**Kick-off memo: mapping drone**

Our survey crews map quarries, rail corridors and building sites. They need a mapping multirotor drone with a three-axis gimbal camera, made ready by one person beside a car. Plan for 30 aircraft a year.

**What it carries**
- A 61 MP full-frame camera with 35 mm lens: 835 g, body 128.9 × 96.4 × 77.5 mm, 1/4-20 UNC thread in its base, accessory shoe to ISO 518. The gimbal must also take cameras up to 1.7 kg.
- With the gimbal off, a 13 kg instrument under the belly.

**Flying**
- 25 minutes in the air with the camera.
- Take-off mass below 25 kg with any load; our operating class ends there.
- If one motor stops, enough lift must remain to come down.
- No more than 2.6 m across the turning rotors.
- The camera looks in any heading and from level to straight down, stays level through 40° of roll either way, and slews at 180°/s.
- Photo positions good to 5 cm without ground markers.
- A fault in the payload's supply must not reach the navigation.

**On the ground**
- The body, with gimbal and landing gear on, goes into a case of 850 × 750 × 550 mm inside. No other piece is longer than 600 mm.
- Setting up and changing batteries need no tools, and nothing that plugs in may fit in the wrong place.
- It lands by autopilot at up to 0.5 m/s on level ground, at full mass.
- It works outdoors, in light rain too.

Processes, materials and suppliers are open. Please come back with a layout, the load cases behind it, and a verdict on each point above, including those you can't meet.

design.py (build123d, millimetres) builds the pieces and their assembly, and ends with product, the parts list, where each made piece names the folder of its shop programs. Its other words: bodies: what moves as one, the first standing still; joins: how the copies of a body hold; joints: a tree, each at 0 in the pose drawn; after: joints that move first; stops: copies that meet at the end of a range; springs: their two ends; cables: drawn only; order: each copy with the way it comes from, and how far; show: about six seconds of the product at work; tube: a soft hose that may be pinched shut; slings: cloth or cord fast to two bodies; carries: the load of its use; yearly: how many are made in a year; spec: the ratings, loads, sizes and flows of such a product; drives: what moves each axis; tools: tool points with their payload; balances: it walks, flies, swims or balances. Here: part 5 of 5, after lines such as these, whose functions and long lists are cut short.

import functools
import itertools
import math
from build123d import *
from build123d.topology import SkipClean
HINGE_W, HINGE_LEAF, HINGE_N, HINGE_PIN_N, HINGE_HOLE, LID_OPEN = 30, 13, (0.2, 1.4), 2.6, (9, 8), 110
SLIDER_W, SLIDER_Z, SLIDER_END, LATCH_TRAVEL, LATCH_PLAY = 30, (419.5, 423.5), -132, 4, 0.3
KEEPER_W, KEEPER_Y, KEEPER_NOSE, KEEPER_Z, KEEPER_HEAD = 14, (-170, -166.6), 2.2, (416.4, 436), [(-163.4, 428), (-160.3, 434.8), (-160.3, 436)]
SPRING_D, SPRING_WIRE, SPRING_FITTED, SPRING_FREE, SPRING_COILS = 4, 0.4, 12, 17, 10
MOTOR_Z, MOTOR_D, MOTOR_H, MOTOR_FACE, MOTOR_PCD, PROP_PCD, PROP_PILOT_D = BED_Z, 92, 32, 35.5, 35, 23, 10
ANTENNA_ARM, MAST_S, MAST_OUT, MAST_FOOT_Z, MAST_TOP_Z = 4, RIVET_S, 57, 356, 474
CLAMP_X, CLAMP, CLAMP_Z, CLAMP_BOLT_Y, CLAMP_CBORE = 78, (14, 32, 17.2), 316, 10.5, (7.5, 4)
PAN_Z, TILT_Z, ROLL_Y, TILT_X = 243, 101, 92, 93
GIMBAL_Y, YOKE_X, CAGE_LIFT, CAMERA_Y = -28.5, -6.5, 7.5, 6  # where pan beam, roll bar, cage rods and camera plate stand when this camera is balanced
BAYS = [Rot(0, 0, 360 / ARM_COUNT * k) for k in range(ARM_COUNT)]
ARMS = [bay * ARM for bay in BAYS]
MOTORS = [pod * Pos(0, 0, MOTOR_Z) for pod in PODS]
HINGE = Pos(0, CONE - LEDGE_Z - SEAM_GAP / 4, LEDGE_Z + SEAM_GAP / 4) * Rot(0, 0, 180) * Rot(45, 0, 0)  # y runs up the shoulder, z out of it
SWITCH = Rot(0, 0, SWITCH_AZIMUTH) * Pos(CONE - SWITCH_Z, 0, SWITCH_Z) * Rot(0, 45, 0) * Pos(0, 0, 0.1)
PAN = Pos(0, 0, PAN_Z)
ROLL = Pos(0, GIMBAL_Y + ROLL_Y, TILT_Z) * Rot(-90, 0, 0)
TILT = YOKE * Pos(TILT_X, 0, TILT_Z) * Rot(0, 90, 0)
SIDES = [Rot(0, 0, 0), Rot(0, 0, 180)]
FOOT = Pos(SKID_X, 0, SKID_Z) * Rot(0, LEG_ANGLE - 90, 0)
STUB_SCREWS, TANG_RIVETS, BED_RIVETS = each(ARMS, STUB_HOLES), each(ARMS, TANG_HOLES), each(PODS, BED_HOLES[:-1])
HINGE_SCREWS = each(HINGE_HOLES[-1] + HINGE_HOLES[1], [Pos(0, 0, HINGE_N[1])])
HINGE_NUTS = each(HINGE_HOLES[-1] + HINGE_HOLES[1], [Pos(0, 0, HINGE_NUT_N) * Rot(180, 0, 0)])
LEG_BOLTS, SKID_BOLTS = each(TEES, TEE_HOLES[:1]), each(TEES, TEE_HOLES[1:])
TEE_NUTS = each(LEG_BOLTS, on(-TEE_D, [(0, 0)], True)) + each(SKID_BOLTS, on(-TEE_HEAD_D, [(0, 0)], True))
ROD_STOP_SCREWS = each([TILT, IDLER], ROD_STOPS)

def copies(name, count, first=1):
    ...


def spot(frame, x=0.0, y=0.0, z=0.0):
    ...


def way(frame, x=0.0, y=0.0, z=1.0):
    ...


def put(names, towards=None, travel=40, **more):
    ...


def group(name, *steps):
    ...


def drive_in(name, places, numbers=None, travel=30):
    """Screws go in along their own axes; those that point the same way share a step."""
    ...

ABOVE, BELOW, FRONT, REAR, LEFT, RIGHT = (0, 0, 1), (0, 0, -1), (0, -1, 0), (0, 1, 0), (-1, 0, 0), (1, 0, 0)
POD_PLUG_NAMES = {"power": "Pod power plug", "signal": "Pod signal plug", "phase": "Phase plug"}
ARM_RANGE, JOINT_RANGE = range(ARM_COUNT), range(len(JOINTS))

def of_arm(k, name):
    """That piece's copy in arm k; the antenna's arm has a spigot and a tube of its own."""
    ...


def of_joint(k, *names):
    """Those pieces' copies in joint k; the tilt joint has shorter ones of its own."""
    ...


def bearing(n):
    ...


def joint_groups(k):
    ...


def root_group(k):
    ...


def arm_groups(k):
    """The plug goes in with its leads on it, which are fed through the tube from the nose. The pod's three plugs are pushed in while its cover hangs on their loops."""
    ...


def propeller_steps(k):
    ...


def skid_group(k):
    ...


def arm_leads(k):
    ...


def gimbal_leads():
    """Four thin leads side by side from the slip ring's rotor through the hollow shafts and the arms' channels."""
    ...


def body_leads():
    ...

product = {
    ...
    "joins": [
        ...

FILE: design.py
        # Plugs hold by their contacts' springs and are pulled by hand
        *([a, b, "press"] for a, b in [
            *((name, "Floor plate-1") for name in copies("Floor nut", 8) + copies("Board standoff", 4)), *((name, "Deck ring-1") for name in copies("Deck standoff", 6)),
            *zip(copies("Key pin", 6), copies("Arm socket", 6)), *zip(copies("Battery plug", 2), copies("Battery socket", 2)), *zip(copies("Outlet plug", 6), copies("Power outlet", 6)),
            *((f"Skid cap-{n + 1}", f"Skid-{n // 2 + 1}") for n in range(4)), *(of_joint(k, "Joint shaft", "Joint bell") for k in JOINT_RANGE),
            *((f"{name}-{n}", f"Speed controller-{n}") for name in POD_PLUG_NAMES.values() for n in range(1, 7)), ("Head plug-1", "Head socket-1"),
            *((name, of_arm(ANTENNA_ARM, "Arm plug")) for name in ("Coax plug-1", "Compass plug-1")), *((name, "Power board-1") for name in copies("Supply terminal", 2)),
            ("Roll stop pin-1", "Pan post-1"), ("Tilt stop pin-1", "Idler arm-1"), ("Bearing inner ring-7", "Idler pin-1")]),
        *([name, "Power board-1", "solder"] for name in copies("Power outlet", 6) + copies("Arm fuse", 6)),
        *([name, plate, "snap"] for n, name in enumerate(copies("Damper", 12)) for plate in ("Mount plate-1", f"Damper cradle-{n // 6 + 1}")),
        ["Head grommet-1", "Mount plate-1", "snap"],
        *([f"Mount grommet-{n}", f"Motor mount-{n}", "snap"] for n in range(1, 7)),
        *([f"Battery strap-{n + 1}", name, "tie"] for n, pack in enumerate((2, 1, 1, 2)) for name in (f"Battery-{pack}", "Deck-1")),
        *([f"Cage rod-{n + 1}", f"Cage clamp-{2 - n % 2}", "clamp"] for n in range(4)),
    ],
    "joints": [
        *({"name": f"rotor {k + 1}", "type": "hinge", "on": "frame", "moves": f"rotor {k + 1}", "at": spot(MOTORS[k], z=MOTOR_H / 2), "axis": way(MOTORS[k])} for k in ARM_RANGE),
        # The controller keeps the gimbal's ranges. Without power, pan turns freely on its slip ring, and pins stop roll at 56 and tilt at 125 degrees each way.
        {"name": "pan", "type": "hinge", "on": "frame", "moves": "pan", "at": spot(PAN, z=12), "axis": way(PAN), "range": [-345, 345]},
        {"name": "roll", "type": "hinge", "on": "pan", "moves": "roll", "at": spot(ROLL, z=12), "axis": way(ROLL), "range": [-45, 45]},
        {"name": "tilt", "type": "hinge", "on": "roll", "moves": "tilt", "at": spot(TILT, z=12), "axis": way(TILT), "range": [-120, 120]},
        {"name": "latch", "type": "slide", "on": "frame", "moves": "latch", "at": [0, KEEPER_Y[0], sum(SLIDER_Z) / 2], "axis": list(REAR), "range": [0, LATCH_TRAVEL]},
        {"name": "lid", "type": "hinge", "on": "frame", "moves": "lid", "at": spot(HINGE, z=HINGE_PIN_N), "axis": list(LEFT), "range": [0, LID_OPEN], "after": {"latch": LATCH_TRAVEL}},
    ],
    "stops": [{"joint": "latch", "at": end, "between": ["Latch slider-1", "Latch stop screw-1"]} for end in (0, LATCH_TRAVEL)],
    "slings": [["Lid lanyard-1", "frame", "lid"]],
    "springs": [{"copy": "Latch spring-1", "from": ["latch", [0, SLIDER_END, sum(SLIDER_Z) / 2]], "to": ["frame", [0, SLIDER_END + SPRING_FITTED, sum(SLIDER_Z) / 2]]}],
    "drives": [
        *({"joint": f"rotor {n}", "by": [f"Motor stator-{n}", f"Motor bell-{n}"], "rated": 1.5, "peak": 2.8, "speed": 4000 * 6} for n in range(1, 7)),
        *({"joint": name, "by": of_joint(k, "Gimbal stator", "Gimbal rotor"), "rated": rated, "peak": peak, "speed": 180}
          for k, (name, rated, peak) in enumerate((("pan", 0.4, 0.7), ("roll", 0.4, 0.7), ("tilt", 0.2, 0.35)))),
    ],
    # The full payload hangs from all four leg clamps, in the gimbal's place
    "tools": [{"on": "Camera-1", "at": [0, GIMBAL_Y, TILT_Z], "payload_kg": 1.7}, {"on": "Leg clamp-1", "at": [0, 0, CLAMP_Z], "payload_kg": 13}],
    "balances": True,
    "carries": [{"on": copies("Leg clamp", 4), "newtons": 128}],
    # Each arm's feed has its own 40 A fuse under the power board.
    # The power board has three converters, each with its own fuse and current limit, so that no fault on one rail reaches another:
    #   12 V 5 A for the payload alone: gimbal and camera (4.4 A at most) by the belly's connector and a short lead to the plug at the gimbal's head.
    #   12 V for the radio alone (0.33 A), by a lead of its own.
    #   5 V (1 A): flight controller, and from its current-limited ports the RTK receiver, the mast's compass, the current sensor and the arming switch.
    # One CAN bus runs from the flight controller over the power board to the six speed controllers, by the arms' signal leads. A second, with its own 5 V and its own four contacts
    #   in the arm's connector, runs to the mast's compass, which gives the heading; the flight controller's own is a spare.
    # The arming switch or a radio command stops the speed controllers, and they stop by themselves when their commands cease; pulling a pack's plug isolates the craft.
    # Gimbal: its controller feeds the pan driver board and, through the slip ring, the roll and tilt driver boards with their encoders (0.5 A together, limited to 4 A),
    #   the cage's inertial sensor and the camera, each by a thin lead.
    # Coaxial leads join the mast antenna, inside its arm and through the arm's connector, to the RTK receiver, and the two link antennas to the radio.
    #   The RTK receiver feeds the antenna's amplifier through its coaxial lead.
    # A lead of several cores is drawn as one, and without the sleeve that it wears at metal edges in mast and gimbal
    "cables": [*(cable for k in ARM_RANGE for cable in arm_leads(k)), *body_leads(), *gimbal_leads()],
    "order": [
        *(root_group(k) for k in ARM_RANGE),
        group("board", put("Power board-1"), put(copies("Power outlet", 6), ABOVE), put(copies("Supply terminal", 2), ABOVE), put(copies("Arm fuse", 6), BELOW)),
        group("ring", put("Deck ring-1"), put(copies("Deck standoff", 6), BELOW), put(copies("Battery socket", 2), ABOVE)),
        group("inner frame", put("Floor plate-1"), put(copies("Floor nut", 8), ABOVE), put(copies("Board standoff", 4), BELOW), put("@board", ABOVE), put(copies("Board screw", 4), ABOVE),
              *(put(f"Outlet plug-{k + 1}", way(BAYS[k], 1, 0, 0)) for k in ARM_RANGE), put(copies("Avionics pad", 4), ABOVE),
              put(["Flight controller-1", "RTK receiver-1", "Radio-1", "Current sensor-1"], ABOVE), *(put(f"@arm root {k + 1}", ABOVE, 60) for k in ARM_RANGE), put("@ring", ABOVE, 60),
              put(copies("Ring screw", 6), ABOVE)),
        group("hinge nuts", put("Hinge nut cap-1"), put(copies("Hinge nut", 2), way(HINGE), 10)),
        group("upper skin", put("Upper skin-1"), put("@hinge nuts", way(HINGE, z=-1), 20), put("Latch box-1", BELOW, 70), put("Latch spring-1", FRONT, 80), put("Latch slider-1", FRONT, 80),
              put("Latch stop screw-1", ABOVE), put("Arming switch-1", way(SWITCH, z=-1), 20), put("Switch nut-1", way(SWITCH), 20), put("Lid gasket-1", ABOVE)),
        *(skid_group(k) for k in range(2)),

        *(step for k in ARM_RANGE for step in arm_groups(k)),
        *(step for k in JOINT_RANGE for step in joint_groups(k)),
        group("tilt side", put("@joint 3"), put("Cage clamp-1", LEFT), put("Cage bush-1", LEFT), put(copies("Output screw", 4, 5), LEFT), put("Tilt arm-1", RIGHT), put(copies("Yoke screw", 4), RIGHT),
              put("Short harness strip-1", LEFT)),
        group("idler clamp", put("Idler pin-1"), put(bearing(7), LEFT), put("Cage clamp-2", RIGHT), put(copies("Output screw", 4, 9), RIGHT)),
        group("idler side", put("Idler arm-1"), put("Tilt stop pin-1", RIGHT), put("@idler clamp", RIGHT)),
        group("camera", put("Camera plate-1"), put("Plate nut-1", ABOVE), put(["Camera-1", "Lens-1", "Lens glass-1"], ABOVE), put("Tripod screw-1", BELOW),
              put("Shoe adapter-1", REAR)),
        group("head", put("Mount plate-1"), put("Head grommet-1", ABOVE, 10), put("Head socket-1", BELOW), put("Head socket nut-1", ABOVE), put("Gimbal controller-1", BELOW),
              put(copies("Controller screw", 2), ABOVE), put(copies("Damper", 12), BELOW), put(copies("Damper cradle", 2), BELOW)),
        group("gimbal", put("@joint 1"), put("Slip ring holder-1", ABOVE), put(copies("Holder screw", 2), ABOVE), put(["Slip ring housing-1", "Slip ring rotor-1"], ABOVE),
              put("Pan beam-1", BELOW), put("Short harness strip-2", BELOW), put("Pan hub-1", BELOW), put(copies("Pan hub screw", 4), BELOW), put("Pan lock screw-1", LEFT),
              put("Pan post-1", REAR), put("Roll stop pin-1", FRONT), put("Long harness strip-1", FRONT), put("@joint 2", FRONT), put(copies("Pan post screw", 6), REAR), put("Post tether-1", in_place="tied"),
              put("Roll bar-1", FRONT), put(copies("Output screw", 4), FRONT), put("Long harness strip-2", FRONT), put("@tilt side", RIGHT), put(copies("Yoke screw", 2, 5), RIGHT), put("@idler side", LEFT),
              put(copies("Yoke screw", 2, 7), LEFT), put(copies("Cage rod", 2), ABOVE), put(copies("Cage rod", 2, 3), BELOW), *drive_in("Rod stop screw", ROD_STOP_SCREWS),
              put("Cage clamp screw-1", LEFT), put("Cage clamp screw-2", RIGHT),
              put("Bottom bar-1", BELOW), put(copies("Cage screw", 2, 3), BELOW), put("Inertial sensor-1", ABOVE), put("@camera", FRONT, 120), put("Lever washer-1", BELOW), put("Plate lever-1", BELOW),
              put("Top bar-1", ABOVE, 20), put(copies("Cage screw", 2), ABOVE), put("Shoe screw-1", ABOVE, 20), put("Head can-1", ABOVE), put("Gimbal button-1", LEFT), put("@head", ABOVE),
              put(copies("Head screw", 4), ABOVE, 60), put(copies("Mount post", 4), ABOVE)),
        *(group(f"pack {n}", put(f"Battery-{n}"), put(f"Battery fuse-{n}", REAR)) for n in (1, 2)),
        group("deck", put("Deck-1"), put(copies("Grip pad", 4), ABOVE)),
        group("lid", put("Lid-1"), put(["Keeper-1", "Lanyard eye-1"], BELOW, 60), put(["Hinge body leaf-1", "Hinge lid leaf-1"], way(HINGE)), *drive_in("Hinge screw", HINGE_SCREWS, (3, 4)),
              *drive_in("Hinge nut", HINGE_NUTS, (3, 4), 10)),
        put("Lower skin-1"), put(copies("Link antenna", 2), ABOVE, 60), put(copies("Wall brace", 6), ABOVE), put("@inner frame", ABOVE, 60),
        put("Belly plate-1", BELOW), put(copies("Floor screw", 6), BELOW), put(["Payload connector-1", "Pressure vent-1"], BELOW),
        *(put(name, path=[[0, 0, 10], [inward, 0, 0], [0, 0, 70]]) for name, inward in (("Connector nut-1", 25), ("Vent nut-1", -25))),
        put("@upper skin", ABOVE, 60), *drive_in("Stub screw", STUB_SCREWS, travel=10),
        put(copies("Leg arch", 2), BELOW), put(copies("Leg clamp", 4), BELOW), put(copies("Clamp bolt, nylon patch", 8), BELOW),
        *(put(f"@skid {k + 1}", way(SIDES[k] * FOOT, z=-1)) for k in range(2)), *drive_in("Leg bolt", LEG_BOLTS), *drive_in("Tee nut", TEE_NUTS, range(1, 5)),
        *(put(f"@arm {k + 1}", way(ARMS[k], 1, 0, 0), 70) for k in ARM_RANGE),
        put("@gimbal", BELOW, 60), put(copies("Post screw", 4), BELOW), put("Head plug-1", BELOW, 20),
        put("@deck", ABOVE, 90), put(copies("Deck screw", 6), ABOVE, 80), put("@pack 1", ABOVE, 80), put("@pack 2", ABOVE, 80), put(copies("Battery strap", 4), in_place="threaded"),
        put(copies("Battery plug", 2), ABOVE, 80), put("@lid", ABOVE, aside={"Latch slider-1": [0, LATCH_TRAVEL, 0]}),
        # Hinge and lanyard are fastened with the lid open, and the lanyard's lug goes under its deck screw then
        *drive_in("Hinge screw", HINGE_SCREWS, (1, 2)), put("Lid lanyard-1", in_place="tied"),
        *(step for k in ARM_RANGE for step in propeller_steps(k)),
    ],
    "show": [{"move": {**{f"rotor {k + 1}": (-1) ** k * 900 * (n + 1) for k in ARM_RANGE}, "pan": pan, "roll": roll, "tilt": tilt}, "seconds": 1.5, "steady": True}
             for n, (pan, roll, tilt) in enumerate(((0, 0, 90), (180, 0, 45), (-45, 20, 20), (0, 0, 0)))],
    "spec": {"grams": 13300, "volts": 44.4, "watts": 1800, "run_hours": 0.42, "use": "outdoor", "rpm": 2200},
}
